We guard warehouses at night, usually with one person at a desk. When an alarm goes off I want a small electric quadcopter to get there first, find its own way indoors with a laser scanner and send colour pictures back, in the dark too. It must know its height above the floor and its distance to the ceiling. Sometimes it crosses a dry yard between halls, so it needs its position and heading there. We'd build about 100 a year.

Flying weight is 1.6 kg, plus 50 g spare for an extra sensor beside the camera. I need 15 minutes of hover on an 11.1 V battery, at about 220 W. It has to fit through an 800 mm door opening on any heading, and its locker is 400 mm high. It will brush walls and door frames, and the rotors mustn't touch them. A 20 N push on whatever protects the rotors mustn't reach the blades. It should survive a 3 g landing on one corner. Two separate radio links must each be able to stop the rotors. The scanner is already chosen: 60 x 60 mm, 87 mm high, 210 g, M3 holes in its foot on a 50 mm square, sweeping 270 degrees level. Keep at least 200 degrees ahead of it clear.

Aim for 1,500 euros of parts and labour per aircraft, not counting the scanner. A small sheet and prototype shop will build it. They have no carbon sheet, and there's no money for moulds. I don't want anyone soldering on the finished aircraft, and a guard must be able to swap the battery.

# The design

**What the doorway and the battery leave**

The doorway limits the rotors from above and the battery limits them from below. I take 10-inch propellers, 254 mm across, with the motors 210 mm from the centre. Neighbouring motors are then 297 mm apart and the tips pass with 43 mm between them. With 12-inch propellers and the same gap, the motors move out to 246 mm and the guard's corners to about 830 mm, which is wider than the door. With 8-inch propellers the disc area falls to 64 %, so rotor power rises by a quarter. Hover then needs about 270 W, or 67 Wh in 15 minutes, which is all that an 11.1 V, 6 Ah pack holds.

I expect the aircraft to come out near 1.75 kg, so I size for that. Each rotor lifts 4.3 N in hover. The ideal power for all four is 17.2 N x 5.9 m/s = 102 W. With propeller, motor and controller losses and about 25 W of equipment, that becomes roughly 220 W, or 55 of the pack's 67 Wh.

For control I want thrust of twice the weight, so 9 N per motor is the load case for the arms. Hover takes about 0.07 N m at 5,000 rpm, and the 2212 motor gives 0.1 N m steadily. Torque rises with thrust, so 9 N takes 0.07 x 9 / 4.3 = 0.147 N m against a peak of 0.15. That is for bursts only, and 2 % in hand on an estimated torque proves nothing: a thrust stand must show 9 N on a nearly empty pack, or the motor must be larger. Motor and propeller are bought finished, since 400 motors a year don't pay for winding and balancing, and a moulded propeller of our own would need a mould.

**Arms, tower and legs**

The blade tips come within 83 mm of the centre, so the equipment can't spread out sideways. It goes in a tower, whose deck lugs end at 72 mm. The heavy battery hangs under the arms.

Each arm is a sandwich: two 1 mm phenolic laminate skins on a 4 mm spruce core. Solid laminate would be simpler, but it adds about 4 g for every 10 cm² of core. Full thrust bends the arm most at its outer root screw: 9 N x 126 mm on a section modulus of 87 mm³ gives 13 MPa. I allow the laminate 50 MPa for long loading. A 20 N lift on the guard's arc is harder on the arm: 20 x 170 / 53 = 64 MPa at the outermost slot. That load is short, so the laminate's short-time strength has to be confirmed, or the skins made thicker. An aluminium bush in the core at every M3 screw keeps the clamping force off the wood. Two 1.5 mm centre plates hold the four arms.

Four uprights pass through slots in the arm roots, each in one piece with its leg. Separate legs would add four joints just where the landing load enters. They are 2 mm 7075-T6, cut by laser and anodised, because laminate has roughly a tenth of the stiffness. If one toe takes 3 g at 1.8 kg, spare sensor included, that is 53 N. On a foot 12 mm deep and 32 mm long it gives 53 x 32 / 48 = 35 MPa, against a yield of about 500 MPa. The battery bay's floor has forks that steady the legs sideways.

Decks slide down over the uprights and are screwed to printed nylon clips. The saw teeth along the uprights give cable ties a hold.

**Keeping walls off the blades**

A full ring round each rotor would be about 900 mm long. Only the outside needs guarding, so each motor carries an 88-degree arc on three spokes, and straight 2.5 mm carbon rods, bought cut to length, close the sides. The motor's own four screws hold the guard. It lies flat under the arm, about 43 mm below the blade tips. The arc stands 18 mm outside the tips, so against a flat wall the guard touches first up to 22 degrees of lean. Beyond that, the blade does.

The guard is 3 mm 7075-T6. One spoke alone under a 20 N lift would see 20 x 128 / 3.75 = 680 MPa and would bend for good, so the arc has to share the load between spokes. I estimate a lift of about 20 mm in the middle of the arc and yielding near 28 N. The end of an arc may be worse.

**Keeping the laser's view**

The scanner stands on the top deck with its beam 217 mm above the floor, well over the blades. Its 90-degree blind sector faces aft, and the mast stands inside it. For height I could add two rangefinders. Instead, two small mirrors at 45 degrees turn the last beams on each side to the ceiling and the floor, which costs two pieces of glass, some sheet and three printed pieces. The floor beam passes outside the decks and between two rotor discs. The mirrors take away part of the sweep and leave about 220 degrees ahead.

The mast carries the satellite receiver and compass, because 20 A in a single lead would disturb a compass at 190 mm by about 21 µT, and at 60 mm by more than the earth's own field. Plus and minus leads run together to cancel most of that, and the fasteners beside the compass are stainless. The control aerial runs up beside the mast. On top of the box it would reach 435 mm and miss the locker; here it ends at 349 mm.

Camera and two lamps hang on the front leg, looking 30 degrees down. Flying with an arm as the nose gives them a ready mount, but the aircraft then meets a door at its full 710 mm width.

**Making it without moulds**

The cost aim and the ban on moulds push nearly everything into flat sheet. Laminate is routed, so inside corners have at least 0.8 mm radius and slots for other plates have round ends and are at least 0.3 mm wider than the sheet. Metal sheet is cut by laser. Shapes that can't be flat are printed in PA12 powder: clips, rod joiners, mirror carrier and blocks, lamp hanger and top box. Only the lamp cans are turned.

**Wires near propellers**

A power board in the centre feeds one speed controller on each arm through keyed plugs rated at 15 A, and at 30 A for short peaks. The peak here is 14.4 A. Computer, scanner converter, lamp driver and autopilot supply each have their own fuse, so a short in the payload leaves the autopilot running. The radio receiver and the wireless link can each stop the rotors.

Two USB leads loop outside the tower and are tied to a deck rail. The side aerials' thin leads pass through the height of the blades, so each is tied to its upright in the lowest tower notch, leaving no span long enough to reach a blade.

**Order of work**

Arms are bonded and speed controllers soldered, programmed and sleeved on the bench. The arms go between the centre plates, the uprights are pushed up through, and the screws are drawn tight. Boards, controllers, motors and guards follow, then the filled decks. Top deck, scanner, mirrors and mast form one head, which comes off by four screws from above once its leads are free. Side aerials, bay, lamps and guard rods come next, then propellers, and the battery last. It slides along its bay to trim the balance in that direction, and is held by two straps. The rotors take up what is left across the bay.

**Check against the brief**

- Flying mass 1.6 kg: missed. I estimate 1.75 kg, to be weighed. Metal guards and uprights are part of the price. I see no cheap way to take out 150 g while the pack must last 15 minutes: can you accept 1.75 kg, plus the weight of the upper guard that it still needs?
- 50 g spare: thrust to be checked once the upper guard is weighed, since 36 N is twice the 17.7 N of weight with only about 30 g left over. The spare adds to an aircraft already too heavy. Fixed holes could miss the pattern of a sensor that you haven't chosen yet, so the lamp bar has two slots to the right of the camera, for M2.5 screws 13 to 27 mm apart or a cable tie. The bar must grow longer if the sensor is wider than the 18 mm free between camera and lamp.
- 15 minutes at about 220 W: 55 of 67 Wh by calculation, without the upper guard; to be tested in flight with it.
- 800 mm door: met, 710 mm across corners and 591 mm across flats. Nose first, only 45 mm remain on each side, and the upper guard must keep within them.
- 400 mm locker: met, 349 mm.
- Brushing walls: missed. The guard keeps a flat wall off the blades up to 22 degrees of lean, but a shelf edge above the guard can still reach a blade. The impact is to be tested. No aircraft is released until it has an upper guard at blade height that also keeps a 20 N push off the blades; the model below still lacks one. I have to work out how it stands on the arms or guards, how far 20 N bends it toward the blade tips, and what it weighs.
- 20 N on the guard: missed at blade height, for want of the upper guard. The lower guard is to be tested, at the arc's end and the middle of a rod as well; spokes that stay bent or rods that break must be made thicker.
- 3 g landing: the leg is strong enough in its own plane; the whole aircraft needs a drop test. The lamp cans clear the floor by only 11 mm. Beyond 16 degrees nose down they land before the front toe, so the lamp bar must sit higher or that toe reach further forward.
- 200 degrees of clear view: met, about 220.
- Floor and ceiling distance, position and heading: provided for; to be tested.
- Finding its own way, colour pictures in the dark: scanner, computer, camera, lamps and wireless link are aboard; flight program and lamp range are still to be proved.
- Two radio stops: provided; both to be tested with the propellers off.
- No soldering on the aircraft, battery swap: met, by plugs and straps.
- 1,500 euros: not costed; parts and labour must be priced at 100 a year before release. Flat sheet, bought motors and propellers, and mirrors instead of rangefinders serve it.

The arm skins worry me most. Thin skin over openings in the core may wrinkle before the laminate reaches its strength, so one arm gets a proof load of 14 N, and 20 N at its guard's arc, before any flight.

design.py (build123d, millimetres) builds the pieces and their assembly, and ends with product, the parts list, where each made piece names the folder of its shop programs. Its other words: bodies: what moves as one, the first standing still; joins: how the copies of a body hold; joints: a tree, each at 0 in the pose drawn; cables: drawn only; order: each copy with the way it comes from, and how far; show: about six seconds of the product at work; yearly: how many are made in a year; spec: the ratings, loads, sizes and flows of such a product; drives: what moves each axis; tools: tool points with their payload; balances: it walks, flies, swims or balances. Part 1 of 3:

FILE: design.py
"""Security quadcopter: a tower-frame aircraft with laser scanner, camera and two lamps."""
import math

from build123d import *


# Frames. The aircraft's own X runs to the nose and its Y to the left; battery and boards lie square to the guard.
NOSE = 135
CRAFT = Rot(0, 0, NOSE)
SIDES = ["front", "left", "rear", "right"]
ARMS = [CRAFT * Rot(0, 0, 90 * k) for k in range(4)]

THIN, THICK = 1.5, 2
SLOT_PLAY, FIT_PLAY = 0.3, 0.1  # a slot takes sheet that is 0.2 over its thickness
CORNER_GAIN = 0.4  # by which a square corner can enter the round ends of an upright's slot
ROOT_R = 0.8  # least inside radius that the router leaves
M2_HOLE, M25_HOLE, M3_HOLE, TAPPING_PILOT = 2.4, 2.9, 3.4, 1.7

# Arms and centre plates
MOTOR_R = 210
ARM_Z, SKIN, CORE = 87, 1, 4
ARM_TOP = ARM_Z + CORE + 2 * SKIN
PLATE_LOW, PLATE_TOP = ARM_Z - THIN, ARM_TOP + THIN
ROOT_HALF, TIP_HALF, TAPER_END = 12, 8, 190
PLATE_R, WAIST_R, CENTRE_HOLE, MITRE_GAP = 92, 50, 38, 0.2
PAD_D, PAD_BLEND, PAD_HOLE = 32, 12, 9
ARM_SLOTS, ARM_SLOT_W = [(119, 137), (142, 160), (171, 186)], 4
ARM_SCREW_R, POST_R = 84, 40
CORE_WINDOW, CORE_WINDOW_R = (22, 13, 4), 103
ROOT_SLOTS, ROOT_SLOT_W, ROOT_SLOT_Y, ROOT_HOLE, ROOT_HOLE_AT = [(44, 58), (68, 80)], 5, 6.5, 11, (30, 12.5)  # under the centre plates
ARM_EASE = 0.4  # an arm's slot is so much wider, and the centre plates alone locate the upright
BUSH_D, BUSH_BORE, CORE_PAD_HOLE = 6, 3.2, 6  # a hard bush in the core takes the clamping force of each screw
STACK_PITCH = 36  # holes of the board stack
STACK_R = STACK_PITCH / math.sqrt(2)

# Uprights, each in one with its leg
TOWER_IN, TOWER_OUT, TOWER_TOP = 44, 66, 186
LEG_IN, LEG_OUT, FOOT_OUT, FOOT_H = 54, 77, 112, 12
NOTCH_PITCH, NOTCH = 8, 4
TOWER_HOLE_R, TOWER_HOLE_Z, TOWER_HOLES = 58, 111, 9
TOWER_NOTCH_Z = TOWER_HOLE_Z - 2
LEG_HOLE_R, LEG_HOLE_Z, LEG_HOLES = 66, 18, 6
BRACKET_HOLES = [(61, 70), (68, 70)]
TIP_LEAD_IN, TIP_ANGLE = 0.6, 30  # a chamfer on both faces leads the tip into each slot
STACK_FLOAT = 1  # the lowest clip's screw has so much room for the thickness of plates and arm

# Decks and their clips
DECK_SIDE, LUG_W, LUG_R, DECK_RAIL, DECK_WINDOW = 80, 10, 72, 4, (15, 36, 4)
CLIP_DROP = 4  # from a deck's underside to the screw of its clip
DECK_Z = [TOWER_HOLE_Z + CLIP_DROP + NOTCH_PITCH * k for k in (1, 5, 7)]
CLIP_WALL, CLIP_REACH, CLIP_Y = 3.2, 5, 5  # the deck's screw stands so far inboard of the upright's, and so far off the upright's middle
CLIP_Z = [PLATE_TOP + CLIP_DROP] + [z - CLIP_DROP for z in DECK_Z]
DECK_SCREW, ROOT_SCREW = (TOWER_HOLE_R - CLIP_REACH, CLIP_Y), (TOWER_HOLE_R + CLIP_REACH, CLIP_Y)
EAR_Y, EAR_END = 8.5, 60  # a lug is widened over its clip
TOP_REAR, TOP_FRONT, TOP_HALF = -52, 36, 41

# Battery bay
POST_D, POST_L = 6, 35
BAY_Z = PLATE_LOW - POST_L
BAY_W, BAY_L, FORK_R = 68, 94, 81
BATTERY, BATTERY_Y, BATTERY_PLATE = (44, 148, 28), -5, 0.5
STRAP_W, STRAP_T, STRAP_Y, WIDEST_PACK = 12, 0.8, 38, 50
DRIVER, DRIVER_X, DRIVER_TERMINAL, DRIVER_INPUT_Y = (26, 50, 10), -4, 4, 8
POWER_PLUG, POWER_PLUG_AT = (8, 14, 16), (-ROOT_HALF - 4, 78, 73)

# Motor, heights from the arm's pad: a 2212 outer-rotor motor
BASE_D, BASE_H, TUBE_D, TUBE_H, STATOR_SEAT_D = 25, 5, 11, 21, 12.4
BEARING_BORE, BEARING_D, BEARING_W, TUBE_BORE = 4, 9, 4, 7.6  # ball bearing 684
JOURNAL_D = BEARING_BORE - 0.01  # the shaft slides in the bearings; collar and clip locate it
MOTOR_HOLES = [(8, 45), (9.5, 135), (8, 225), (9.5, 315)]  # radius and angle: the standard 16 x 19 motor foot, M3
VENT_D, VENT_R, VENT_FLOOR = 5, 9.1, 2
PHASE_D, WIRE_WAY_W, WIRE_WAY_H, WIRE_WAY_R = 2.2, 6.8, 3.5, 11.3  # the phase wires, 18 AWG in silicone, lie side by side under a bridge
STATOR_D, YOKE_D, STATOR_Z, STACK, TEETH, END_TURN = 22, 13, 9, 12, 12, 1.8
BELL_D, RING_BORE, RING_Z, RING_TOP, RING_EDGE = 27, 25.4, 5.5, 22.5, 0.3
MAGNETS, MAGNET_T, MAGNET_ARC = 14, 1.2, 21
CAP_TOP, CAP_SEAT_D, CAP_ROOF, CAP_SKIRT_BORE = 29.5, 14, 23.5, 23
CAP_VENTS, CAP_VENT_D, CAP_VENT_R, GRUB_Z = 6, 4.2, 9.2, 26
SHAFT_END, SHAFT_TOP, COLLAR_D, NECK_D, STUD_D, PRESS = -15, 46.5, 7, 5.4, 5, 0.02
CLIP_GROOVE_D, CLIP_GROOVE_W, THREAD_Z, RELIEF_D, RELIEF_W = 3.2, 0.7, 38, 3.8, 2
GLUE_PLAY = 0.05
LEAD_IN = 0.3

# Propeller 10 x 4.7 inch: radius, chord
PROP_PITCH, PROP_STEEPEST, PROP_EDGE, PROP_LEAD_Z, PROP_CAMBER = 119, 27, 0.8, 6.4, 0.04
PROP_HUB_D, PROP_HUB_H, PROP_BORE, PROP_DRAFT = 12.5, 7, 5.1, 1
PROP_WASHER_D, PROP_WASHER_T = 13, 1.5
PROP_Z = CAP_TOP + PROP_WASHER_T
BLADE = [(4, 9, 3.6), (12, 12, 3.4), (24, 18, 2.9), (38, 24, 2.4), (52, 28, 2.1), (66, 29, 1.9), (80, 28, 1.7), (94, 25, 1.5),
         (106, 21, 1.3), (116, 16, 1.2), (123, 11, 1.1), (127, 5, 1)]
PROP_ANGLES = [-15, -20, -5, -10]

# Guard
GUARD_R, GUARD_ANGLE, GUARD_T, SPOKE_W, ARC_W, GUARD_HUB_D, GUARD_EYE_D, GUARD_BLEND = 144, 44, 3, 2.5, 2, 30, 6.5, 1.6
GUARD_Z = ARM_Z - GUARD_T
ROD_D, JOINER_D, JOINER_L, JOINER_TOP, SOCKET_FROM = 2.5, 5, 11, 2.5, 5
ROD_X = MOTOR_R / math.sqrt(2) + GUARD_R * math.sin(math.radians(45 - GUARD_ANGLE))
ROD_Y = MOTOR_R / math.sqrt(2) + GUARD_R * math.cos(math.radians(45 - GUARD_ANGLE))
ROD_L = 2 * (ROD_X - SOCKET_FROM) - 0.6

# Boards
VOLTS, MOTOR_AMPS, MOTOR_WIRE_HOLE, BATTERY_WIRE_HOLE = 11.1, 14.4, 2.15, 3.75
ESC, ESC_CORNER, ESC_R, ESC_Z = (70, 16, 1), 1, 132, 1.6
SLEEVE_L, SLEEVE_WALL, SLEEVE_H = 58, 0.4, 6  # it covers the solder joints and leaves both sockets open
ESC_SUPPLY_PADS, ESC_BUS_PAD, MOTOR_SOCKET_AT = [(-26.5, -5.3), (-26.5, 5.3)], (-31.5, 0), (27, 0)
XT30, MR30 = (2, 5, 10, 11), (3, 3.5, 11.5, 13)  # keyed connectors for 15 A, 30 A at the peak: poles, pitch, width, span of the socket's legs
SOCKET_H, SOCKET_BACK, SOCKET_FACE, SOCKET_NOSE, SOCKET_LEG, PLUG_L = 5.2, 4, 8, 6, 5, 15  # lengths from the socket's pins
PIN_D, PIN_HOLE, PIN_Z, SOCKET_LEG_D, SOCKET_LEG_HOLE = 1.5, 1.9, 2.2, 0.8, 1
BOARD_T, BOARD_HOLE, POWER_SIDE, PILOT_SIDE, BOARD_CORNER = 1.6, 3.2, 60, 56, 4
STACK_SPACER, DAMPER_D, DAMPER_H, DAMPER_STUD, DAMPER_TAP = 8, 6, 8, 6, 4.2
POWER_Z = PLATE_TOP + STACK_SPACER
PILOT_Z = POWER_Z + BOARD_T + DAMPER_H
SUPPLY_SOCKET_AT = (23.8, 17)  # for one arm; the others lie at quarter turns
BATTERY_PADS = [(-11, -25), (-1, -25)]
POWER_SOCKETS = {"autopilot": (-26.5, 5), "computer": (26, -5), "converter": (26, -14.5), "lamps": (26, 4.5)}
PILOT_BUS = (24.5, 9)  # for one arm; the others lie at quarter turns
PILOT_SOCKETS = {"power": (-24.5, 6), "receiver": (24.5, -6), "satellite": (-4, -24.5), "computer": (6, 24.5)}
PILOT_USB_X = 19
COMPUTER, COMPUTER_HOLE, COMPUTER_SPACER, SINK = (65, 58), 23, 4, (40, 36, 10)
COMPUTER_Z = DECK_Z[0] + THIN + COMPUTER_SPACER
SCANNER_LEAD_D, CAMERA_LEAD_D, LEAD_TIE_X = 4, 3.6, 12.5  # two ties hold the USB leads under the near rail of the computer's deck
USB_X, USB_SHELL, USB_GRIP, USB_TAIL = [-14, 14], (12, 4.5, 8.7), (16, 8, 15), 4  # USB type A; of a shell, the length that is engaged
MICRO_SHELL, MICRO_GRIP = (6.85, 1.8, 5.4), (10.6, 7, 15)  # USB micro-B
WIRELESS, WIRELESS_Y, CONVERTER, CONVERTER_Y, UNIT_HOLE_X = (46, 24, 7), 14, (40, 20, 9), -14, 15

# Laser scanner: the 30 m class, 60 x 60 x 87
SCANNER_Z = DECK_Z[2] + THIN
SCANNER_SIDE, SCANNER_H, SCANNER_FOOT, SCANNER_HOLE = 60, 87, 27.5, 25
WINDOW_D, WINDOW_TOP_D, WINDOW_TOP, BAND_D, BAND_TOP, CROWN_D, BEAM_H = 49, 42, 60.5, 47, 69.5, 44, 44.5

# Mirrors that turn the last beams to ceiling and floor: radius from the scanner's axis, height
MIRROR_ANGLE, MIRROR_W, MIRROR_CHEEK_T, GLASS = 122, 23, 1.2, (17, 22, 1)
CARRIER_D, CARRIER_H, CARRIER_ARM_Z, CARRIER_ARM_H, CARRIER_EAR = 51, 16, 239, 10, (9, 8)
CARRIER_SLIT, CARRIER_WALL, CARRIER_LAND = 2, 1.6, 3
CARRIER_HOLE_D, CARRIER_HOLE_ANGLE, CARRIER_HOLE_Z = 2, 193, 5
CARRIER_Z = SCANNER_Z + BAND_TOP
UP_ARM_R, UP_ARM_SCREWS, UP_BLOCK_SCREWS = 50, [(39.5, 244), (46, 244)], [(67, 222.5), (57, 212.5)]
UP_CHEEK_HOLE = (55, 246)
UP_CHEEK = [(36, 249, 1), (50, 249, 1), (55, 251.5, 1), (72, 233.5, 1), (72, 224, 1), (56, 208, 1), (51, 211, 1), (51, 239, 1), (36, 239, 1)]
UP_BLOCK = [(72, 233.5, 1), (72, 224), (56, 208), (52.5, 211.5), (66, 225), (66, 233.5)]
DOWN_ARM_R, DOWN_ARM_SCREWS, DOWN_BLOCK_SCREWS = 57, [(35.5, 244), (47, 244), (54, 244)], [(77.5, 222), (70, 229.5)]
DOWN_SLOT_L = 5.5
DOWN_CHEEK = [(43, 249, 1), (64, 249, 3), (83, 231, 2), (86, 222, 2), (86, 213, 2), (89.5, 203.5, 0.8), (87, 202.5, 0.8), (84, 210, 2), (55, 239, 2), (43, 239, 1),
              (41, 241.5, 1), (33, 241.5, 2), (33, 246.5, 2), (41, 246.5, 1)]
DOWN_BLOCK = [(66, 229.5), (70, 233.5), (85.5, 218), (85.5, 213), (84, 211.5)]
UP_GLASS_AT, DOWN_GLASS_AT = (59, 218), (77, 218.5)

# Mast
CHEEK_Y, CHEEK_REAR, CHEEK_FRONT, HALVING_X = 36, -74, -4, -28
MAST_HALF = CHEEK_Y - THIN / 2
EYE_AT, EYE_D, EYE_HOLE = (3, 287), 19, 10.5
CHEEK = [(0, 294), (-21, 288, 6), (-28, 289, 4), (-33, 286.5, 6), (-62, 280, 20), (CHEEK_REAR, 260, 25), (CHEEK_REAR, 210, 100), (-71.5, 176, 30), (-62, 158, 4),
         (-9, 158, 3), (CHEEK_FRONT, 164, 3), (CHEEK_FRONT, 177, 2), (-15, 181.5, 4), (-36, 181.5, 3), (-39, 194, 20), (-48, 210, 30), (-54, 228, 40),
         (-56, 263, 14), (0, 278.5)]
BRACE_X, BRACE_TENONS, BRACE_TENON, BRACE_LEG = -63, (199, 255), 6, 12
BRACE_WAIST, BRACE_HUB, BRACE_ARCS, BRACE_HOLE = 13, (217.5, 236.5), (213.5, 247.5), (232, 8)
SHELF_Z, SHELF_REAR, SHELF_FRONT, SHELF_TENON_X, SHELF_TENON = 280, -50, -8, -27, 14
BOX, BOX_X, BOX_WALL, BOX_HOLES, BOX_SPACER, GPS_T = (35, 46, 11.5), -28.5, 1.2, (25, 36), 8, 1
BOX_Z = SHELF_Z + THIN + BOX_SPACER
COMPASS, COMPASS_HOLE = (18, 26, 1.6), 10
TIE_W, TIE_T, TIE_X, TIE_SLOT = 2.5, 1, -67.5, (1.8, 4.6)
TUBE_TIES, RECEIVER_TIES, LEAD_TIES = [231, 259], [179.5, 202], [203, 231]
RECEIVER, RECEIVER_Z, PIN_BAY, SERVO_PLUG, SERVO_PLUG_Y = (9, 22, 38), 177, 4, (6, 13, 14), 2.5
AERIAL_D, AERIAL_BORE, AERIAL_KNEE, AERIAL_UPPER, AERIAL_LEAN = 4, 2.6, 50, 85, 9.5
AERIAL_X = TIE_X - 3.5

# Side aerials
BRACKET_IN, BRACKET_OUT, BRACKET_H, BRACKET_Z = 56, 137, 18, 70
PATCH, PATCH_HOLES = (49, 17, 1.6), [120, 131]
COAX_D, COAX_R, COAX_TIE_Z = 1.2, 50, TOWER_NOTCH_Z - TIE_W / 2  # a tie in the upright's lowest notch holds each aerial's lead to its face

# Lamps and camera; their z looks forward and down
LAMP_AT, LAMP_TILT, LAMP_Y, BAR_W = (119, 0, 48.5), 30, 52, 39
SENSOR_X, SENSOR_Y, SENSOR_SLOT_L = -25, 10, 10  # two slots for a spare sensor, on the side away from the camera's plug
LAMPS = Location(Plane(LAMP_AT, (0, 1, 0), (math.cos(math.radians(LAMP_TILT)), 0, -math.sin(math.radians(LAMP_TILT)))))
CAN_D, CAN_L, CAN_BORE, CAN_FLOOR, CAN_SCREW_R = 36, 42, 34.4, 3, 14
STAR_D, STAR_T, STAR_HOLE, LAMP_WIRE_AT, LAMP_WIRE_HOLE, LENS_H = 20, 1.6, 8, (0, -12.5), 4, 14
CAMERA, CAMERA_HOLE, CAMERA_USB_Z, BARREL_D, BARREL_L = (32, 32, 10), 12.5, -6, 15, 24  # M12 x 0.5 lens
HANGER_PAD, HANGER_W, HANGER_PLAY, HANGER_LEAD_IN = 5, 7, 0.4, 1
HANGER_SCREWS = [BRACKET_HOLES[1], (LEG_HOLE_R, LEG_HOLE_Z + NOTCH_PITCH * (LEG_HOLES - 1))]

UP = (Align.CENTER, Align.CENTER, Align.MIN)
DOWN = (Align.CENTER, Align.CENTER, Align.MAX)


def polar(r, angle):
    return r * math.cos(math.radians(angle)), r * math.sin(math.radians(angle))


def square(half_x, half_y=None):
    """The four corners of a centred pattern."""
    return [(sx * half_x, sy * (half_y or half_x)) for sx, sy in ((1, 1), (-1, 1), (-1, -1), (1, -1))]


def turned(at, quarters):
    x, y = at
    return turned((-y, x), quarters - 1) if quarters else (x, y)


def nearest(sketch, *points):
    return [sketch.vertices().sort_by_distance((*p, 0))[0] for p in points]


def outline(corners):
    """A polygon through (x, y), or (x, y, radius) where the corner is rounded."""
    area = sum(a[0] * b[1] - b[0] * a[1] for a, b in zip(corners, corners[1:] + corners[:1]))
    with BuildSketch() as shape:
        Polygon(*[c[:2] for c in (corners if area > 0 else corners[::-1])], align=None)
        for x, y, radius in (c for c in corners if len(c) == 3):
            fillet(nearest(shape, (x, y)), radius)
    return shape.sketch


def mortise(tenon, thickness):
    """A round-ended slot along x that takes a square tenon."""
    with BuildSketch() as slot:
        SlotCenterToCenter(tenon, thickness + SLOT_PLAY)
    return slot.sketch


def half_section(points):
    """A profile of (radius, height) points, to revolve about z."""
    return Plane.XZ * outline(points)


# ---------------------------------------------------------------- airframe
def arm_half_width(r):
    return ROOT_HALF + (TIP_HALF - ROOT_HALF) * (r - PLATE_R) / (TAPER_END - PLATE_R)


def upright_slot(ease=0.0):
    return mortise(TOWER_OUT - TOWER_IN - CORNER_GAIN, THICK + ease)


def centre_cross(ease=0.0):
    """What arms and centre plates share: the waisted cross, its screw holes and the uprights' slots."""
    with BuildSketch() as cross:
        Rectangle(2 * PLATE_R, 2 * ROOT_HALF)
        Rectangle(2 * ROOT_HALF, 2 * PLATE_R)
        fillet(nearest(cross, *square(ROOT_HALF)), WAIST_R)
        Circle(CENTRE_HOLE / 2, mode=Mode.SUBTRACT)
        for r in (STACK_R, POST_R, ARM_SCREW_R):
            with PolarLocations(r, 4):
                Circle(M3_HOLE / 2, mode=Mode.SUBTRACT)
        with PolarLocations((TOWER_IN + TOWER_OUT) / 2, 4):
            add(upright_slot(ease), mode=Mode.SUBTRACT)
        with Locations(*[turned(ROOT_SCREW, k) for k in range(4)]):
            Circle((M2_HOLE + ease) / 2, mode=Mode.SUBTRACT)
    return cross.sketch


def make_centre_plate():
    with BuildPart() as plate:
        extrude(centre_cross(), THIN)
    return plate.part


ARM_BOLTS = [(r, 0) for r in (STACK_R, POST_R, ARM_SCREW_R)] + [(MOTOR_R + x, y) for hole in MOTOR_HOLES for x, y in [polar(*hole)]]


def arm_outline(pad_hole):
    with BuildSketch() as arm:
        add(centre_cross(ARM_EASE))
        add(outline([(MITRE_GAP, 0), (PLATE_R + MITRE_GAP, -PLATE_R), (PLATE_R + MITRE_GAP, PLATE_R)]), mode=Mode.INTERSECT)
        tip = arm_half_width(MOTOR_R)
        add(outline([(PLATE_R, -ROOT_HALF), (MOTOR_R, -tip), (MOTOR_R, tip), (PLATE_R, ROOT_HALF)]))
        with Locations((MOTOR_R, 0)):
            Circle(PAD_D / 2)
        neck = MOTOR_R - PAD_D / 2
        fillet(nearest(arm, (neck, TIP_HALF), (neck, -TIP_HALF)), PAD_BLEND)
        with Locations((MOTOR_R, 0)):
            Circle(pad_hole / 2, mode=Mode.SUBTRACT)
            with Locations(*[polar(*hole) for hole in MOTOR_HOLES]):
                Circle(M3_HOLE / 2, mode=Mode.SUBTRACT)
        for start, end in ARM_SLOTS:
            with Locations(((start + end) / 2, 0)):
                SlotOverall(end - start, ARM_SLOT_W, mode=Mode.SUBTRACT)
        with Locations(ROOT_HOLE_AT, (ROOT_HOLE_AT[0], -ROOT_HOLE_AT[1])):
            Circle(ROOT_HOLE / 2, mode=Mode.SUBTRACT)
    return arm.sketch


def make_arm_skin():
    with BuildPart() as skin:
        extrude(arm_outline(PAD_HOLE), SKIN)
    return skin.part


def make_arm_core():
    with BuildPart() as core:
        with BuildSketch():
            add(arm_outline(CORE_PAD_HOLE))
            with Locations(*ARM_BOLTS):
                Circle((BUSH_D + FIT_PLAY) / 2, mode=Mode.SUBTRACT)
            with Locations(((POST_R + TOWER_OUT) / 2, 0)):  # the slot runs into the nearest bush's hole, and leaves no sliver
                Rectangle(TOWER_OUT - POST_R - 2 * THICK, THICK + SLOT_PLAY + ARM_EASE, mode=Mode.SUBTRACT)
            with Locations((CORE_WINDOW_R, 0)):
                RectangleRounded(*CORE_WINDOW, mode=Mode.SUBTRACT)
            for start, end in ROOT_SLOTS:  # in the core alone: the skins carry the bending here
                with Locations(((start + end) / 2, ROOT_SLOT_Y), ((start + end) / 2, -ROOT_SLOT_Y)):
                    SlotOverall(end - start, ROOT_SLOT_W, mode=Mode.SUBTRACT)
        extrude(amount=CORE)
    return core.part


def notches(edge, first, count):
    """Saw teeth in an upright's outer edge, which give ties and rubber rings a hold."""
    return [corner for k in range(count) for z in [first + NOTCH_PITCH * k] for corner in ((edge, z - NOTCH), (edge - NOTCH, z, ROOT_R), (edge, z))]


def make_upright():
    """x is the radius from the tower's axis, y the height. The leg's shoulder bears under the lower centre plate."""
    relief = 2 * ROOT_R + 0.2
    corners = [(LEG_IN, FOOT_H + 2, 2), (LEG_IN + 13, 0, 2), (FOOT_OUT, 0, 4), (FOOT_OUT, FOOT_H, 4), (LEG_OUT + 3, FOOT_H, 2), (LEG_OUT, FOOT_H + 3, 2),
               *notches(LEG_OUT, LEG_HOLE_Z + NOTCH + 2, LEG_HOLES + 1), (LEG_OUT, PLATE_LOW),
               (TOWER_OUT + relief, PLATE_LOW), (TOWER_OUT + relief, PLATE_LOW - relief, ROOT_R), (TOWER_OUT, PLATE_LOW - relief, ROOT_R),
               *notches(TOWER_OUT, TOWER_NOTCH_Z, TOWER_HOLES), (TOWER_OUT, TOWER_TOP - 10), (TOWER_HOLE_R - 1, TOWER_TOP, 2),
               (TOWER_HOLE_R - 6, TOWER_TOP, 2), (TOWER_IN, TOWER_TOP - 8, 2), (TOWER_IN, PLATE_LOW - 2, 2), (LEG_IN, PLATE_LOW - 12, 4)]
    holes = BRACKET_HOLES + [(TOWER_HOLE_R, TOWER_HOLE_Z + NOTCH_PITCH * k) for k in range(TOWER_HOLES)]
    holes += [(LEG_HOLE_R, LEG_HOLE_Z + NOTCH_PITCH * k) for k in range(LEG_HOLES)]
    with BuildPart() as upright:
        extrude(outline(corners), THICK)
        with Locations(*holes):
            Hole(M2_HOLE / 2)
        with BuildSketch():
            with Locations((TOWER_HOLE_R, CLIP_Z[0])):
                SlotCenterToCenter(STACK_FLOAT, M2_HOLE, rotation=90)
        extrude(amount=THICK, mode=Mode.SUBTRACT)
        with BuildSketch(Plane.YZ):
            run = TIP_LEAD_IN / math.tan(math.radians(TIP_ANGLE))
            for face, inward in ((0, TIP_LEAD_IN), (THICK, -TIP_LEAD_IN)):
                add(outline([(TOWER_TOP - run, face), (TOWER_TOP, face), (TOWER_TOP, face + inward)]))
        extrude(amount=TOWER_OUT, mode=Mode.SUBTRACT)
    return upright.part


def lugs(angle):
    """Four round-nosed lugs with an ear each; the closed slots by which a deck slides down the uprights, and the holes for its screws."""
    with BuildSketch() as noses:
        for turn in (0, 90):
            SlotOverall(2 * LUG_R, LUG_W, rotation=angle + turn)
        with PolarLocations(0, 4, angle):
            add(outline([(LUG_W, 0), (EAR_END, 0), (EAR_END, LUG_W / 2), (EAR_END - EAR_Y + LUG_W / 2, EAR_Y, 3), (LUG_W, EAR_Y)]))
        fillet(nearest(noses, *[tuple((Rot(0, 0, angle + 90 * k) * Pos(EAR_END, LUG_W / 2)).position)[:2] for k in range(4)]), 3)
    with BuildSketch() as slots:
        with PolarLocations(0, 4, angle):
            with Locations(((TOWER_IN + TOWER_OUT) / 2, 0)):
                add(upright_slot())
            with Locations(DECK_SCREW):
                Circle(M2_HOLE / 2)
    return noses.sketch, slots.sketch


def make_deck():
    """Carries the computer, or the wireless unit and the converter."""
    noses, slots = lugs(45)
    with BuildPart() as deck:
        with BuildSketch() as plan:
            Rectangle(DECK_SIDE, DECK_SIDE)
            add(noses)
            fillet([v for v in plan.vertices() if abs(max(abs(v.X), abs(v.Y)) - DECK_SIDE / 2) < 1e-4], 3)
            add(slots, mode=Mode.SUBTRACT)
            with PolarLocations((DECK_SIDE - DECK_WINDOW[0]) / 2 - DECK_RAIL, 4):
                RectangleRounded(*DECK_WINDOW, mode=Mode.SUBTRACT)
            RectangleRounded(21, 34, 4, mode=Mode.SUBTRACT)
        extrude(amount=THIN)
        with Locations(*square(COMPUTER_HOLE), *square(UNIT_HOLE_X, WIRELESS_Y)):
            Hole(M25_HOLE / 2)
    return deck.part


def make_top_deck():
    noses, slots = lugs(0)
    with BuildPart() as deck:
        with BuildSketch() as plan:
            add(outline([(TOP_REAR, -TOP_HALF, 1.5), (TOP_FRONT - 8, -TOP_HALF, 4), (TOP_FRONT, 8 - TOP_HALF, 4), (TOP_FRONT, TOP_HALF - 8, 4),
                         (TOP_FRONT - 8, TOP_HALF, 4), (TOP_REAR, TOP_HALF, 1.5)]))
            add(noses)
            fillet(nearest(plan, *[turned((edge, y), k) for k, edge in enumerate((TOP_FRONT, TOP_HALF, -TOP_REAR, TOP_HALF)) for y in (-LUG_W / 2, EAR_Y)]), 2)
            add(slots, mode=Mode.SUBTRACT)
            with Locations((TOP_REAR, CHEEK_Y), (TOP_REAR, -CHEEK_Y)):  # halving slots for the mast
                add(mortise(2 * (HALVING_X - TOP_REAR), THIN), mode=Mode.SUBTRACT)
            with Locations((-3, 0)):  # window under the scanner, for its leads
                RectangleRounded(56, 40, 5, mode=Mode.SUBTRACT)
            with Locations((-41, 19), (-41, -19)):
                RectangleRounded(12, 20, 4, mode=Mode.SUBTRACT)
        extrude(amount=THIN)
        with Locations(*square(SCANNER_HOLE)):
            Hole(M3_HOLE / 2)
    return deck.part


def make_deck_clip():
    """One screw draws it to the upright, another draws the deck down on it. The origin lies on the first, at the upright's face."""
    y = CLIP_Y - THICK / 2
    with BuildPart() as clip:
        with BuildSketch(Plane.XY.offset(-CLIP_WALL)):
            add(outline([(-CLIP_REACH - CLIP_WALL, 0), (CLIP_WALL, 0), (CLIP_WALL, y + CLIP_WALL, 1.5), (-CLIP_REACH - CLIP_WALL, y + CLIP_WALL, 1.5)]))
        extrude(amount=CLIP_WALL + CLIP_DROP)
        with Locations(Plane.XZ, Plane((-CLIP_REACH, y, CLIP_DROP))):
            CounterSinkHole(TAPPING_PILOT / 2, TAPPING_PILOT / 2 + LEAD_IN, counter_sink_angle=90)
    return clip.part


def make_bay_floor():
    """The battery lies on it; its forks steady the legs."""
    with BuildPart() as floor:
        with BuildSketch() as plan:
            Rectangle(BAY_W, BAY_L)
            chamfer(plan.vertices(), 7)
            for angle in (45, 135):
                SlotOverall(2 * FORK_R, LUG_W + 2, rotation=angle)
            fillet([v for v in plan.vertices() if abs(v.X) < BAY_W / 2 + 0.1], 2)
            with PolarLocations(FORK_R, 4, 45):
                add(mortise(2 * (FORK_R - LEG_IN), THICK), mode=Mode.SUBTRACT)
            with Locations(*square((BATTERY[0] + WIDEST_PACK) / 4 + STRAP_T / 2, STRAP_Y)):  # the straps close on any pack from the drawn one to the widest
                RectangleRounded((WIDEST_PACK - BATTERY[0]) / 2 + 2 * STRAP_T, STRAP_W + 1.5, 1.1, mode=Mode.SUBTRACT)
            with Locations((0, STRAP_Y - 1), (0, 1 - STRAP_Y)):
                RectangleRounded(34, 14, 4, mode=Mode.SUBTRACT)
            with Locations((DRIVER_X, 0)):
                RectangleRounded(14, 36, 4, mode=Mode.SUBTRACT)
        extrude(amount=THIN)
        with PolarLocations(POST_R, 4, 45):
            Hole(M3_HOLE / 2)
    return floor.part


# ---------------------------------------------------------------- guard
def make_guard():
    """Hub, three spokes and arc in one; the origin lies on the motor's axis."""
    with BuildPart() as guard:
        with BuildSketch() as plan:
            with BuildLine(mode=Mode.PRIVATE) as path:
                CenterArc((0, 0), GUARD_R, -GUARD_ANGLE, 2 * GUARD_ANGLE)
            SlotArc(path.edge(), ARC_W)
            Circle(GUARD_HUB_D / 2)
            with Locations(*[Rot(0, 0, angle) * Pos(GUARD_R / 2, 0) for angle in (-GUARD_ANGLE, 0, GUARD_ANGLE)]):
                Rectangle(GUARD_R, SPOKE_W)
            with Locations(polar(GUARD_R, GUARD_ANGLE), polar(GUARD_R, -GUARD_ANGLE)):
                Circle(GUARD_EYE_D / 2)
            fillet([v for v in plan.vertices() if abs(v.Y) > 0.1], GUARD_BLEND)
        extrude(amount=GUARD_T)
        Hole(CORE_PAD_HOLE / 2)
        with Locations(*[polar(*hole) for hole in MOTOR_HOLES]):
            Hole(M3_HOLE / 2)
        with Locations(polar(GUARD_R, GUARD_ANGLE), polar(GUARD_R, -GUARD_ANGLE)):
            Hole(M2_HOLE / 2)
    return guard.part


def make_guard_joiner():
    """Lies on the guard's eye and takes the rod in a socket along x."""
    start = GUARD_EYE_D / 2 + 0.3
    with BuildPart() as joiner:
        with BuildSketch(Plane.YZ.offset(start)):
            with Locations((0, -GUARD_T / 2)):
                Circle(JOINER_D / 2)
        extrude(amount=JOINER_L - start)
        with BuildSketch(Plane.XZ):
            add(outline([(0, 0), (start, 0), (start, -GUARD_T / 2), (JOINER_L - 2, -GUARD_T / 2), (JOINER_L - 2, 0), (start, JOINER_TOP), (0, JOINER_TOP)]))
        extrude(amount=JOINER_D / 2 - 0.5, both=True)
        Cylinder(JOINER_D / 2, JOINER_TOP, align=UP)
        Hole(M2_HOLE / 2)
        with Locations(Plane((JOINER_L, 0, -GUARD_T / 2), z_dir=(1, 0, 0))):
            CounterSinkHole(ROD_D / 2 + FIT_PLAY, ROD_D / 2 + LEAD_IN, JOINER_L - SOCKET_FROM, 90)
    return joiner.part


def make_guard_rod():
    """Stock rod, ordered cut to length."""
    with BuildPart() as rod:
        Cylinder(ROD_D / 2, ROD_L, rotation=(0, 90, 0))
    return rod.part


# ---------------------------------------------------------------- motor
def make_motor_base():
    seat, tube, c = BEARING_D / 2, (TUBE_D - GLUE_PLAY) / 2, LEAD_IN
    with BuildPart() as base:
        revolve(half_section([(seat + c, 0), (BASE_D / 2 - c, 0), (BASE_D / 2, c), (BASE_D / 2, BASE_H - c), (BASE_D / 2 - c, BASE_H), (STATOR_SEAT_D / 2, BASE_H),
                              (STATOR_SEAT_D / 2, STATOR_Z), (tube, STATOR_Z), (tube, TUBE_H - c), (tube - c, TUBE_H), (seat + c, TUBE_H), (seat, TUBE_H - c),
                              (seat, TUBE_H - BEARING_W), (TUBE_BORE / 2, TUBE_H - BEARING_W), (TUBE_BORE / 2, BEARING_W), (seat, BEARING_W), (seat, c)]), Axis.Z)
        with BuildSketch(Plane.XY.offset(VENT_FLOOR)):  # air ways
            with PolarLocations(VENT_R + VENT_D, 3, -90, 270):
                SlotCenterToCenter(2 * VENT_D, VENT_D)
        extrude(amount=BASE_H, mode=Mode.SUBTRACT)
        with PolarLocations(VENT_R, 3, -90, 270):
            Hole(VENT_D / 2)
        with Locations((VENT_D / 2 - VENT_R, 0)):  # the wires' way toward the arm: its bridge keeps them from the bell
            for length, height in ((BASE_D, WIRE_WAY_H), (WIRE_WAY_R - VENT_R + VENT_D / 2, BASE_H)):
                Box(length, WIRE_WAY_W, height, align=(Align.MAX, Align.CENTER, Align.MIN), mode=Mode.SUBTRACT)
        with Locations(*[polar(*hole) for hole in MOTOR_HOLES]):
            Cylinder(3 / 2, BASE_H, align=UP, mode=Mode.SUBTRACT)
    return base.part


def make_stator_core():
    with BuildPart() as core:
        with BuildSketch():
            Circle(STATOR_D / 2)
            Circle(STATOR_D / 2 - 0.7, mode=Mode.SUBTRACT)
            with PolarLocations(STATOR_D / 2, TEETH, 180 / TEETH):
                Rectangle(3, 1.4, mode=Mode.SUBTRACT)
            with PolarLocations((STATOR_D + TUBE_D) / 4, TEETH):
                Rectangle((STATOR_D - TUBE_D) / 2 - 0.8, 1.6)
            Circle(YOKE_D / 2)
            Circle(TUBE_D / 2, mode=Mode.SUBTRACT)
        extrude(amount=STACK)
    return core.part


def make_winding():
    """A coil round each tooth, and the ring of links beneath them."""
    inner, outer = YOKE_D / 2 + 0.3, STATOR_D / 2 - 1
    with BuildPart() as winding:
        for k in range(TEETH):
            with BuildSketch(Plane((*polar(inner, 360 * k / TEETH), STACK / 2), (0, 0, 1), (*polar(1, 360 * k / TEETH), 0))):
                SlotOverall(STACK + 2 * END_TURN, 3.4)
                Rectangle(STACK, 1.6, mode=Mode.SUBTRACT)
            extrude(amount=outer - inner)
        with BuildSketch(Plane.XY.offset(-END_TURN - 0.6)):
            Circle(outer - 0.8)
            Circle(inner + 0.8, mode=Mode.SUBTRACT)
        extrude(amount=1)
    return winding.part


def make_magnet_ring():
    with BuildPart() as ring:
        Cylinder(BELL_D / 2, RING_TOP - RING_Z, align=UP)
        Hole(RING_BORE / 2)
        chamfer(ring.edges().filter_by(GeomType.CIRCLE), RING_EDGE)
    return ring.part


def make_magnet():
    back = RING_BORE / 2 - GLUE_PLAY / 2
    with BuildPart() as magnet:
        revolve(half_section([(back - MAGNET_T, 0), (back, 0), (back, STACK), (back - MAGNET_T, STACK)]), Axis.Z, MAGNET_ARC)
    return magnet.part


def make_bell_cap():
    """Its skirt centres the magnet ring, and its teeth space the magnets; the propeller is clamped on its top."""
    bore, skirt, low, c = STUD_D / 2, (RING_BORE - GLUE_PLAY) / 2, STATOR_Z + STACK, LEAD_IN
    with BuildPart() as cap:
        revolve(half_section([(bore + c, CAP_ROOF), (CAP_SKIRT_BORE / 2, CAP_ROOF), (CAP_SKIRT_BORE / 2, low),
                              (skirt, low), (skirt, RING_TOP), (BELL_D / 2 - RING_EDGE, RING_TOP), (BELL_D / 2, RING_TOP + RING_EDGE), (BELL_D / 2, RING_TOP + 1),
                              (CAP_SEAT_D / 2, CAP_TOP), (bore, CAP_TOP), (bore, CAP_ROOF + c)]), Axis.Z)
        with Locations((0, 0, low)), PolarLocations(skirt - MAGNET_T / 2, MAGNETS, (MAGNET_ARC + 360 / MAGNETS) / 2):
            Box(0.9, 0.9, 2, align=DOWN)
        with PolarLocations(CAP_VENT_R, CAP_VENTS, 180 / CAP_VENTS):
            Hole(CAP_VENT_D / 2)
        with Locations(Plane((0, 0, GRUB_Z), z_dir=(1, 0, 0))):  # M3 for the set screw
            Cylinder(3 / 2, BELL_D / 2, align=UP, mode=Mode.SUBTRACT)
    return cap.part


def make_motor_shaft():
    """Journal, collar, press seat for the cap and M5 stud for the propeller."""
    r, stud, seat, c = JOURNAL_D / 2, STUD_D / 2, (STUD_D + PRESS) / 2, LEAD_IN
    with BuildPart() as shaft:
        revolve(half_section([(0, SHAFT_END), (r - c, SHAFT_END), (r, SHAFT_END + c), (r, -CLIP_GROOVE_W), (CLIP_GROOVE_D / 2, -CLIP_GROOVE_W), (CLIP_GROOVE_D / 2, 0),
                              (r, 0), (r, TUBE_H), (NECK_D / 2, TUBE_H), (NECK_D / 2, TUBE_H + 0.5), (COLLAR_D / 2, TUBE_H + 0.5), (COLLAR_D / 2, CAP_ROOF),
                              (seat, CAP_ROOF), (seat, CAP_TOP - 1), (stud - 0.02, CAP_TOP - 0.5), (stud - 0.02, THREAD_Z - RELIEF_W), (RELIEF_D / 2, THREAD_Z - RELIEF_W),
                              (RELIEF_D / 2, THREAD_Z), (stud, THREAD_Z), (stud, SHAFT_TOP - 0.6), (stud - 0.6, SHAFT_TOP), (0, SHAFT_TOP)]), Axis.Z)
    return shaft.part


def blade_points(r, chord, hand):
    """Trailing edge, middle and leading edge of the camber line at one radius."""
    pitch = min(math.atan(PROP_PITCH / (2 * math.pi * r)), math.radians(PROP_STEEPEST))
    half, drop = hand * chord / 2 * math.cos(pitch), chord * math.sin(pitch)
    return Vector(r, -half, PROP_LEAD_Z - drop), Vector(r, 0, PROP_LEAD_Z - drop / 2 + PROP_CAMBER * chord), Vector(r, half, PROP_LEAD_Z)


def blade_section(r, chord, thickness, hand):
    trail, middle, lead = blade_points(r, chord, hand)
    land, belly = Vector(0, 0, PROP_EDGE / 2), Vector(0, 0, thickness / 2)
    return Face(Wire([Edge.make_three_point_arc(trail + land, middle + belly, lead + land), Edge.make_line(lead + land, lead - land),
                      Edge.make_three_point_arc(lead - land, middle - belly, trail - land), Edge.make_line(trail - land, trail + land)]))


def propeller(hand):
    """hand 1 lifts when it turns anticlockwise, seen from above."""
    lean, r = PROP_HUB_H / 2 * math.tan(math.radians(PROP_DRAFT)), PROP_HUB_D / 2
    with BuildPart() as prop:
        blade = loft([blade_section(*station, hand) for station in BLADE])
        add(blade.rotate(Axis.Z, 180))
        revolve(half_section([(0, 0), (r - lean, 0), (r, PROP_HUB_H / 2), (r - lean, PROP_HUB_H), (0, PROP_HUB_H)]), Axis.Z)
        Hole(PROP_BORE / 2)
    return prop.part


def make_anticlockwise_propeller():
    return propeller(1)


def make_clockwise_propeller():
    return propeller(-1)


# ---------------------------------------------------------------- mast
def make_mast_cheek():
    """x runs to the nose, y is the height."""
    with BuildPart() as cheek:
        with BuildSketch() as side:
            add(outline(CHEEK))
            with Locations(EYE_AT):
                Circle(EYE_D / 2)
            fillet([v for v in side.vertices() if abs(math.dist((v.X, v.Y), EYE_AT) - EYE_D / 2) < 1e-4 and v.X < EYE_AT[0]], 2)
            with Locations((CHEEK_FRONT, DECK_Z[2] + THIN / 2)):  # halving slot for the top deck
                add(mortise(2 * (CHEEK_FRONT - HALVING_X), THIN), mode=Mode.SUBTRACT)
            with Locations((SHELF_TENON_X, SHELF_Z + THIN / 2)):
                add(mortise(SHELF_TENON + 2 * ROOT_R, THIN), mode=Mode.SUBTRACT)
            with Locations(*[(BRACE_X, z) for z in BRACE_TENONS]):
                add(mortise(BRACE_TENON + 2 * ROOT_R, THIN), rotation=90, mode=Mode.SUBTRACT)
            with Locations(*[(TIE_X, z) for z in TUBE_TIES + RECEIVER_TIES]):
                SlotOverall(TIE_SLOT[1], TIE_SLOT[0], rotation=90, mode=Mode.SUBTRACT)
        extrude(amount=THIN)
        with Locations(EYE_AT):
            Hole(EYE_HOLE / 2)
    return cheek.part


def make_mast_brace():
    """The cross between the cheeks; y is the height."""
    low, high = BRACE_TENONS
    with BuildPart() as brace:
        with BuildSketch() as cross:
            with BuildLine():
                for z, way, crown in ((low, -1, BRACE_ARCS[0]), (high, 1, BRACE_ARCS[1])):
                    ThreePointArc((-MAST_HALF + 4, z + way * BRACE_LEG / 2), (0, crown), (MAST_HALF - 4, z + way * BRACE_LEG / 2))
                for s in (-1, 1):
                    Polyline((s * (MAST_HALF - 4), low - BRACE_LEG / 2), (s * MAST_HALF, low - BRACE_LEG / 2), (s * MAST_HALF, low + BRACE_LEG / 2),
                             (s * BRACE_WAIST, BRACE_HUB[0]), (s * BRACE_WAIST, BRACE_HUB[1]), (s * MAST_HALF, high - BRACE_LEG / 2),
                             (s * MAST_HALF, high + BRACE_LEG / 2), (s * (MAST_HALF - 4), high + BRACE_LEG / 2))
            make_face()
            with Locations(*[(s * MAST_HALF, z) for s in (-1, 1) for z in BRACE_TENONS]):
                Rectangle(2 * THIN, BRACE_TENON)
            fillet(nearest(cross, *[(s * BRACE_WAIST, z) for s in (-1, 1) for z in BRACE_HUB]), 3)
            fillet(nearest(cross, *[(x, z + dz) for z in BRACE_TENONS for x, dz in square(MAST_HALF, BRACE_TENON / 2)]), ROOT_R)
        extrude(amount=THIN)
        with Locations((0, BRACE_HOLE[0])):
            Hole(BRACE_HOLE[1] / 2)
    return brace.part


def make_shelf():
    with BuildPart() as shelf:
        with BuildSketch() as plan:
            with Locations(((SHELF_REAR + SHELF_FRONT) / 2, 0)):
                RectangleRounded(SHELF_FRONT - SHELF_REAR, 2 * MAST_HALF, 3)
            with Locations((SHELF_TENON_X, 0)):
                Rectangle(SHELF_TENON, 2 * (MAST_HALF + THIN))
            fillet(nearest(plan, *[(SHELF_TENON_X + x, y) for x, y in square(SHELF_TENON / 2, MAST_HALF)]), ROOT_R)
            with Locations((BOX_X, 27), (BOX_X, -27)):
                SlotOverall(26, 6, mode=Mode.SUBTRACT)
        extrude(amount=THIN)
        with Locations((BOX_X, 0)):
            with Locations(*square(BOX_HOLES[0] / 2, BOX_HOLES[1] / 2), (0, COMPASS_HOLE), (0, -COMPASS_HOLE)):
                Hole(M2_HOLE / 2)
    return shelf.part


def make_top_box():
    """Cover of the satellite receiver, open beneath."""
    length, width, height = BOX
    with BuildPart() as box:
        with BuildSketch():
            RectangleRounded(length, width, 2.5)
        extrude(amount=height)
        fillet(box.faces().sort_by(Axis.Z)[-1].edges(), 1)
        with BuildSketch():
            RectangleRounded(length - 2 * BOX_WALL, width - 2 * BOX_WALL, 2.5 - BOX_WALL)
        extrude(amount=height - BOX_WALL, mode=Mode.SUBTRACT)
        with Locations(*[(x, y, GPS_T) for x, y in square(BOX_HOLES[0] / 2, BOX_HOLES[1] / 2)]):
            Cylinder(2.6, height - BOX_WALL - GPS_T, align=UP)
            Cylinder(TAPPING_PILOT / 2, 7.5, align=UP, mode=Mode.SUBTRACT)
    return box.part


def make_aerial_bracket():
    with BuildPart() as bracket:
        with BuildSketch():
            with Locations(((BRACKET_IN + BRACKET_OUT) / 2, BRACKET_Z)):
                RectangleRounded(BRACKET_OUT - BRACKET_IN, BRACKET_H, 1)
        extrude(amount=THIN)
        with Locations(*BRACKET_HOLES):
            Hole(M2_HOLE / 2)
        with Locations(*[(r, BRACKET_Z) for r in PATCH_HOLES]):
            Hole(M25_HOLE / 2)
    return bracket.part


# ---------------------------------------------------------------- mirrors
def make_mirror_carrier():
    """A slit collar on the scanner's crown, with an arm for each mirror. z = 0 is the collar's underside."""
    ear_l, ear_w = CARRIER_EAR
    with BuildPart() as carrier:
        Cylinder(CARRIER_D / 2, CARRIER_H, align=UP)
        with Locations((CARRIER_D / 2 + ear_l / 2 - 1, 0, CARRIER_H / 2)):
            Box(ear_l, ear_w, CARRIER_H)
        for angle, reach, screws in ((MIRROR_ANGLE, UP_ARM_R, UP_ARM_SCREWS), (-MIRROR_ANGLE, DOWN_ARM_R, DOWN_ARM_SCREWS)):
            arm = Plane((0, 0, -CARRIER_Z), (*polar(1, angle), 0), (*polar(1, angle - 90), 0))
            root, top = BAND_D / 2 + 1, CARRIER_ARM_Z + CARRIER_ARM_H
            with BuildSketch(arm):
                add(outline([(CROWN_D / 2 - 4, CARRIER_Z), (root, CARRIER_Z), (root + 3, CARRIER_ARM_Z), (reach, CARRIER_ARM_Z, 1), (reach, top, 1),
                             (root + 8, top), (CROWN_D / 2 - 4, CARRIER_Z + CARRIER_H - 2)]))
                with Locations(*screws):
                    Circle(TAPPING_PILOT / 2, mode=Mode.SUBTRACT)
            extrude(amount=MIRROR_W / 2, both=True)
            with BuildSketch(Plane((0, 0, -CARRIER_H), (*polar(1, angle), 0))):  # a window lightens the arm
                with Locations(((root + 3 + reach - 3) / 2, 0)):
                    RectangleRounded(reach - root - 5, MIRROR_W - 10, 2)
            extrude(amount=2 * CARRIER_H, mode=Mode.SUBTRACT)
        with Locations((0, 0, 0)):
            Cylinder((CROWN_D + FIT_PLAY) / 2, CARRIER_H, align=UP, mode=Mode.SUBTRACT)
            Cone(CROWN_D / 2 + 0.5, CROWN_D / 2, 0.5, align=UP, mode=Mode.SUBTRACT)
        with BuildSketch(Plane.XY.offset(CARRIER_LAND)):  # relieved between two lands, but solid behind the ears
            Circle(CARRIER_D / 2 - CARRIER_WALL)
            Rectangle(CARRIER_D, 2 * ear_w, align=(Align.MIN, Align.CENTER), mode=Mode.SUBTRACT)
        extrude(amount=CARRIER_H - 2 * CARRIER_LAND, mode=Mode.SUBTRACT)
        with Locations(Plane((*polar(CARRIER_D / 2, CARRIER_HOLE_ANGLE), CARRIER_HOLE_Z), z_dir=(*polar(1, CARRIER_HOLE_ANGLE), 0))):
            Hole(CARRIER_HOLE_D / 2, 2 * CARRIER_WALL)
        with Locations((CARRIER_D / 2, 0, 0)):
            Box(2 * ear_l + 2, CARRIER_SLIT, CARRIER_H, align=UP, mode=Mode.SUBTRACT)
        with Locations(Plane((CARRIER_D / 2 + ear_l / 2, 0, CARRIER_H / 2), z_dir=(0, 1, 0))):
            Cylinder(M2_HOLE / 2, ear_w, mode=Mode.SUBTRACT)
    return carrier.part


def mirror_cheek(corners, holes, slots=()):
    with BuildPart() as cheek:
        with BuildSketch():
            add(outline(corners))
            for at in slots:
                with Locations(at):
                    SlotOverall(DOWN_SLOT_L, M2_HOLE, mode=Mode.SUBTRACT)
        extrude(amount=MIRROR_CHEEK_T)
        with Locations(*holes):
            Hole(M2_HOLE / 2)
    return cheek.part


def make_ceiling_mirror_cheek():
    return mirror_cheek(UP_CHEEK, [*UP_ARM_SCREWS, *UP_BLOCK_SCREWS, UP_CHEEK_HOLE])


def make_floor_mirror_cheek():
    return mirror_cheek(DOWN_CHEEK, DOWN_ARM_SCREWS[:1] + DOWN_BLOCK_SCREWS, DOWN_ARM_SCREWS[1:])


def mirror_block(corners, screws):
    """The mirror is bonded to its face at 45 degrees."""
    with BuildPart() as block:
        extrude(outline(corners), MIRROR_W)
        with Locations(*screws):
            Hole(TAPPING_PILOT / 2)
    return block.part


def make_ceiling_mirror_block():
    return mirror_block(UP_BLOCK, UP_BLOCK_SCREWS)


def make_floor_mirror_block():
    return mirror_block(DOWN_BLOCK, DOWN_BLOCK_SCREWS)


# ---------------------------------------------------------------- lamps and camera
CAN_SCREWS = [polar(CAN_SCREW_R, angle) for angle in (90, 210, 330)]
STAR_SCREWS = [(STAR_HOLE, 0), (-STAR_HOLE, 0)]

def make_lamp_bar():
    with BuildPart() as bar:
        with BuildSketch():
            SlotCenterToCenter(2 * LAMP_Y, BAR_W)
            with Locations((SENSOR_X, SENSOR_Y), (SENSOR_X, -SENSOR_Y)):
                SlotOverall(SENSOR_SLOT_L, M25_HOLE, rotation=90, mode=Mode.SUBTRACT)
        extrude(amount=THIN)
        Hole(BARREL_D / 2 + 0.5)
        with Locations(*square(CAMERA_HOLE)):
            Hole(M2_HOLE / 2)
        with Locations((LAMP_Y, 0), (-LAMP_Y, 0)):
            with Locations(*CAN_SCREWS):
                Hole(M25_HOLE / 2)
            with Locations(LAMP_WIRE_AT):
                Hole(LAMP_WIRE_HOLE / 2)
    return bar.part


def make_lamp_can():
    """Hood and heat sink of one lamp."""
    r, bore, c = CAN_D / 2, CAN_BORE / 2, LEAD_IN
    with BuildPart() as can:
        revolve(half_section([(0, 0), (r - c, 0), (r, c), (r, CAN_L - c), (r - c, CAN_L), (bore + c, CAN_L), (bore, CAN_L - c), (bore, CAN_FLOOR), (0, CAN_FLOOR)]), Axis.Z)
        with Locations(*CAN_SCREWS):
            Hole(2.5 / 2)
        with Locations(*STAR_SCREWS):
            Hole(2 / 2)
        with Locations(LAMP_WIRE_AT):
            Hole(LAMP_WIRE_HOLE / 2)
    return can.part


def make_lamp_hanger():
    """A fork on the front leg and a pad behind the camera, in the aircraft's frame."""
    back = -CAMERA[2] - HANGER_PAD
    upper, lower = [(LAMPS * Pos(0, y, back + 1)).position for y in (9, -8)]
    top, bottom, rear = BRACKET_Z + 4, HANGER_SCREWS[1][1] - 4.5, LEG_HOLE_R - 5
    with BuildPart() as hanger:
        with BuildSketch(Plane(LAMPS).offset(back)):
            RectangleRounded(CAMERA[0], CAMERA[1], 3)
            with Locations(*square(CAMERA_HOLE)):
                Circle(TAPPING_PILOT / 2, mode=Mode.SUBTRACT)
            with Locations((9.5, 0), (-9.5, 0)):
                RectangleRounded(9, 18, 2, mode=Mode.SUBTRACT)
        extrude(amount=HANGER_PAD)
        with BuildSketch(Plane.XZ):
            add(outline([(rear, bottom, 3), (LEG_OUT + 8, bottom, 6), (lower.X, lower.Z), (upper.X, upper.Z), (LEG_OUT + 4, top, 6), (rear, top, 3)]))
            with Locations(*HANGER_SCREWS):
                Circle(M2_HOLE / 2, mode=Mode.SUBTRACT)
            with Locations((LEG_OUT + 13, 61)):
                SlotOverall(16, 7, rotation=-12, mode=Mode.SUBTRACT)
        extrude(amount=HANGER_W / 2, both=True)
        with BuildSketch():  # the fork, with a flared mouth
            half = (THICK + HANGER_PLAY) / 2
            side = [(rear, half + HANGER_LEAD_IN), (rear + 2 * HANGER_LEAD_IN, half), (LEG_OUT + HANGER_PLAY, half)]
            add(outline(side + [(x, -y) for x, y in side[::-1]]))
        extrude(amount=top, mode=Mode.SUBTRACT)
    return hanger.part


# ---------------------------------------------------------------- circuit boards
def stack_board(side):
    with BuildPart() as board:
        with BuildSketch():
            RectangleRounded(side, side, BOARD_CORNER)
        extrude(amount=BOARD_T)
        with Locations(*square(STACK_PITCH / 2)):
            Hole(BOARD_HOLE / 2)
    return board.part


def poles(kind):
    """The places of a connector's contacts across it."""
    count, pitch = kind[:2]
    return [pitch * (k - (count - 1) / 2) for k in range(count)]


def socket_feet(kind, at=(0, 0)):
    """A socket's pins, and its two legs; its mouth faces +x."""
    x, y = at
    return [(x, y + pole) for pole in poles(kind)], [(x + SOCKET_LEG, y + s * kind[3] / 2) for s in (-1, 1)]


def make_power_board():
    with BuildPart() as board:
        add(stack_board(POWER_SIDE))
        for feet, d in zip(socket_feet(XT30, SUPPLY_SOCKET_AT), (PIN_HOLE, SOCKET_LEG_HOLE)):
            with Locations(*[turned(foot, k) for foot in feet for k in range(4)]):
                Hole(d / 2)
        with Locations(*BATTERY_PADS):
            Hole(BATTERY_WIRE_HOLE / 2)
    return board.part


def make_autopilot():
    return stack_board(PILOT_SIDE)


def make_speed_controller():
    with BuildPart() as board:
        with BuildSketch():
            RectangleRounded(ESC[0], ESC[1], ESC_CORNER)
        extrude(amount=ESC[2])
        with Locations(*ESC_SUPPLY_PADS):
            Hole(MOTOR_WIRE_HOLE / 2)
        for feet, d in zip(socket_feet(MR30, MOTOR_SOCKET_AT), (PIN_HOLE, SOCKET_LEG_HOLE)):
            with Locations(*feet):
                Hole(d / 2)
    return board.part


# ---------------------------------------------------------------- bought units
def block(size, radius=1):
    with BuildPart() as unit:
        with BuildSketch():
            RectangleRounded(size[0], size[1], radius)
        extrude(amount=size[2])
    return unit.part


def sleeve(outside, bore, length):
    with BuildPart() as tube:
        Cylinder(outside / 2, length, align=UP)
        Hole(bore / 2)
    return tube.part


def make_bearing_outer():
    """Outer ring with balls and shields."""
    r, w = BEARING_D / 2, BEARING_W
    with BuildPart() as ring:
        revolve(half_section([(2.85, 0.3), (3.7, 0.3), (3.7, 0), (r, 0), (r, w), (3.7, w), (3.7, w - 0.3), (2.85, w - 0.3)]), Axis.Z)
    return ring.part


def make_e_clip():
    with BuildPart() as clip:
        with BuildSketch():
            Circle(7 / 2)
            Circle(CLIP_GROOVE_D / 2, mode=Mode.SUBTRACT)
            Polygon((0, -1.35), (1, -1.35), (4, -2), (4, 2), (1, 1.35), (0, 1.35), align=None, mode=Mode.SUBTRACT)
        extrude(amount=0.6)
    return clip.part


def make_scanner_base():
    """Foot with the motor's stator, the hollow post and, on this, laser and receiver."""
    with BuildPart() as base:
        with BuildSketch():
            RectangleRounded(SCANNER_SIDE, SCANNER_SIDE, 4)
        extrude(amount=SCANNER_FOOT)
        chamfer(base.faces().sort_by(Axis.Z)[-1].edges(), 1)
        with Locations((0, 0, SCANNER_FOOT)):
            Hole(WINDOW_D / 2 - 1.5, SCANNER_FOOT - 6)
        revolve(half_section([(2, 6), (4, 6), (4, 21), (13, 21), (13, 25), (2, 25)]), Axis.Z)
        revolve(half_section([(12.4, 6), (19, 6), (19, 14), (12.4, 14)]), Axis.Z)
        with Locations((-4, 0, 25)):
            Cylinder(6, 7, align=UP)
        with Locations((7, 0, 25)):
            Cylinder(3.5, 7, align=UP)
        with Locations(*square(SCANNER_HOLE)):
            Cylinder(3 / 2, 6, align=UP, mode=Mode.SUBTRACT)
    return base.part


def make_scanner_window():
    with BuildPart() as window:
        revolve(half_section([(WINDOW_D / 2 - 1.5, SCANNER_FOOT), (WINDOW_D / 2, SCANNER_FOOT), (WINDOW_TOP_D / 2, WINDOW_TOP), (WINDOW_TOP_D / 2 - 1.5, WINDOW_TOP)]), Axis.Z)
    return window.part


def make_scanner_cap():
    inside = WINDOW_TOP_D / 2 - 1.5
    with BuildPart() as cap:
        revolve(half_section([(inside, WINDOW_TOP), (BAND_D / 2, WINDOW_TOP, 1.5), (BAND_D / 2, BAND_TOP), (CROWN_D / 2, BAND_TOP), (CROWN_D / 2, SCANNER_H, 1.5),
                              (0, SCANNER_H), (0, SCANNER_H - 2), (inside, SCANNER_H - 2)]), Axis.Z)
    return cap.part


def make_scanner_drum():
    """Rotor, timing ring and drum, with the mirror at 45 degrees on top."""
    with BuildPart() as drum:
        revolve(half_section([(4.03, 6.1), (12, 6.1), (12, 16), (20.5, 16), (20.5, 17), (16, 17), (16, 34), (12, 34), (12, 33), (15, 33), (15, 18), (6, 18), (6, 20.9), (4.03, 20.9)]), Axis.Z)
        with BuildSketch(Plane.XZ):
            add(outline([(-13, 33.5), (-11, 33.5), (11, 2 * BEAM_H - 33.5), (9, 2 * BEAM_H - 33.5)]))
        extrude(amount=8, both=True)
    return drum.part


def make_battery():
    width, length, height = BATTERY
    with BuildPart() as pack:
        with Locations((0, 0, BATTERY_PLATE)):
            Box(width, length, height - BATTERY_PLATE, align=UP)
        fillet(pack.edges().filter_by(Axis.Z) + pack.faces().sort_by(Axis.Z)[-1].edges(), 2)
    return pack.part


def make_strap():
    """Round the battery and through the bay's floor; y is the height above that floor."""
    with BuildPart() as strap:
        with BuildSketch():
            with Locations((0, (BATTERY[2] - THIN) / 2)):
                RectangleRounded(BATTERY[0] + 2 * STRAP_T, BATTERY[2] + THIN + 2 * STRAP_T, STRAP_T)
                Rectangle(BATTERY[0], BATTERY[2] + THIN, mode=Mode.SUBTRACT)
        extrude(amount=STRAP_W / 2, both=True)
    return strap.part


def make_power_socket():
    with BuildPart() as socket:
        add(block(POWER_PLUG, 2))
        with Locations((0, 0, POWER_PLUG[2])):
            Box(POWER_PLUG[0] - 3, POWER_PLUG[1] - 3, 6, align=DOWN, mode=Mode.SUBTRACT)
    return socket.part


def make_power_plug():
    with BuildPart() as plug:
        add(block((POWER_PLUG[0], POWER_PLUG[1], 8), 2))
        Box(POWER_PLUG[0] - 3, POWER_PLUG[1] - 3, 6, align=DOWN)
    return plug.part


def keyed_section(kind, x, inset=0.0):
    """A connector's section, with two corners cut off so that it mates one way only."""
    half, low, top, key = kind[2] / 2 - inset, inset, SOCKET_H - inset, 1.5 - 0.6 * inset
    return Plane.YZ.offset(x) * outline([(-half, low), (half - key, low), (half, low + key), (half, top - key), (half - key, top), (-half, top)])
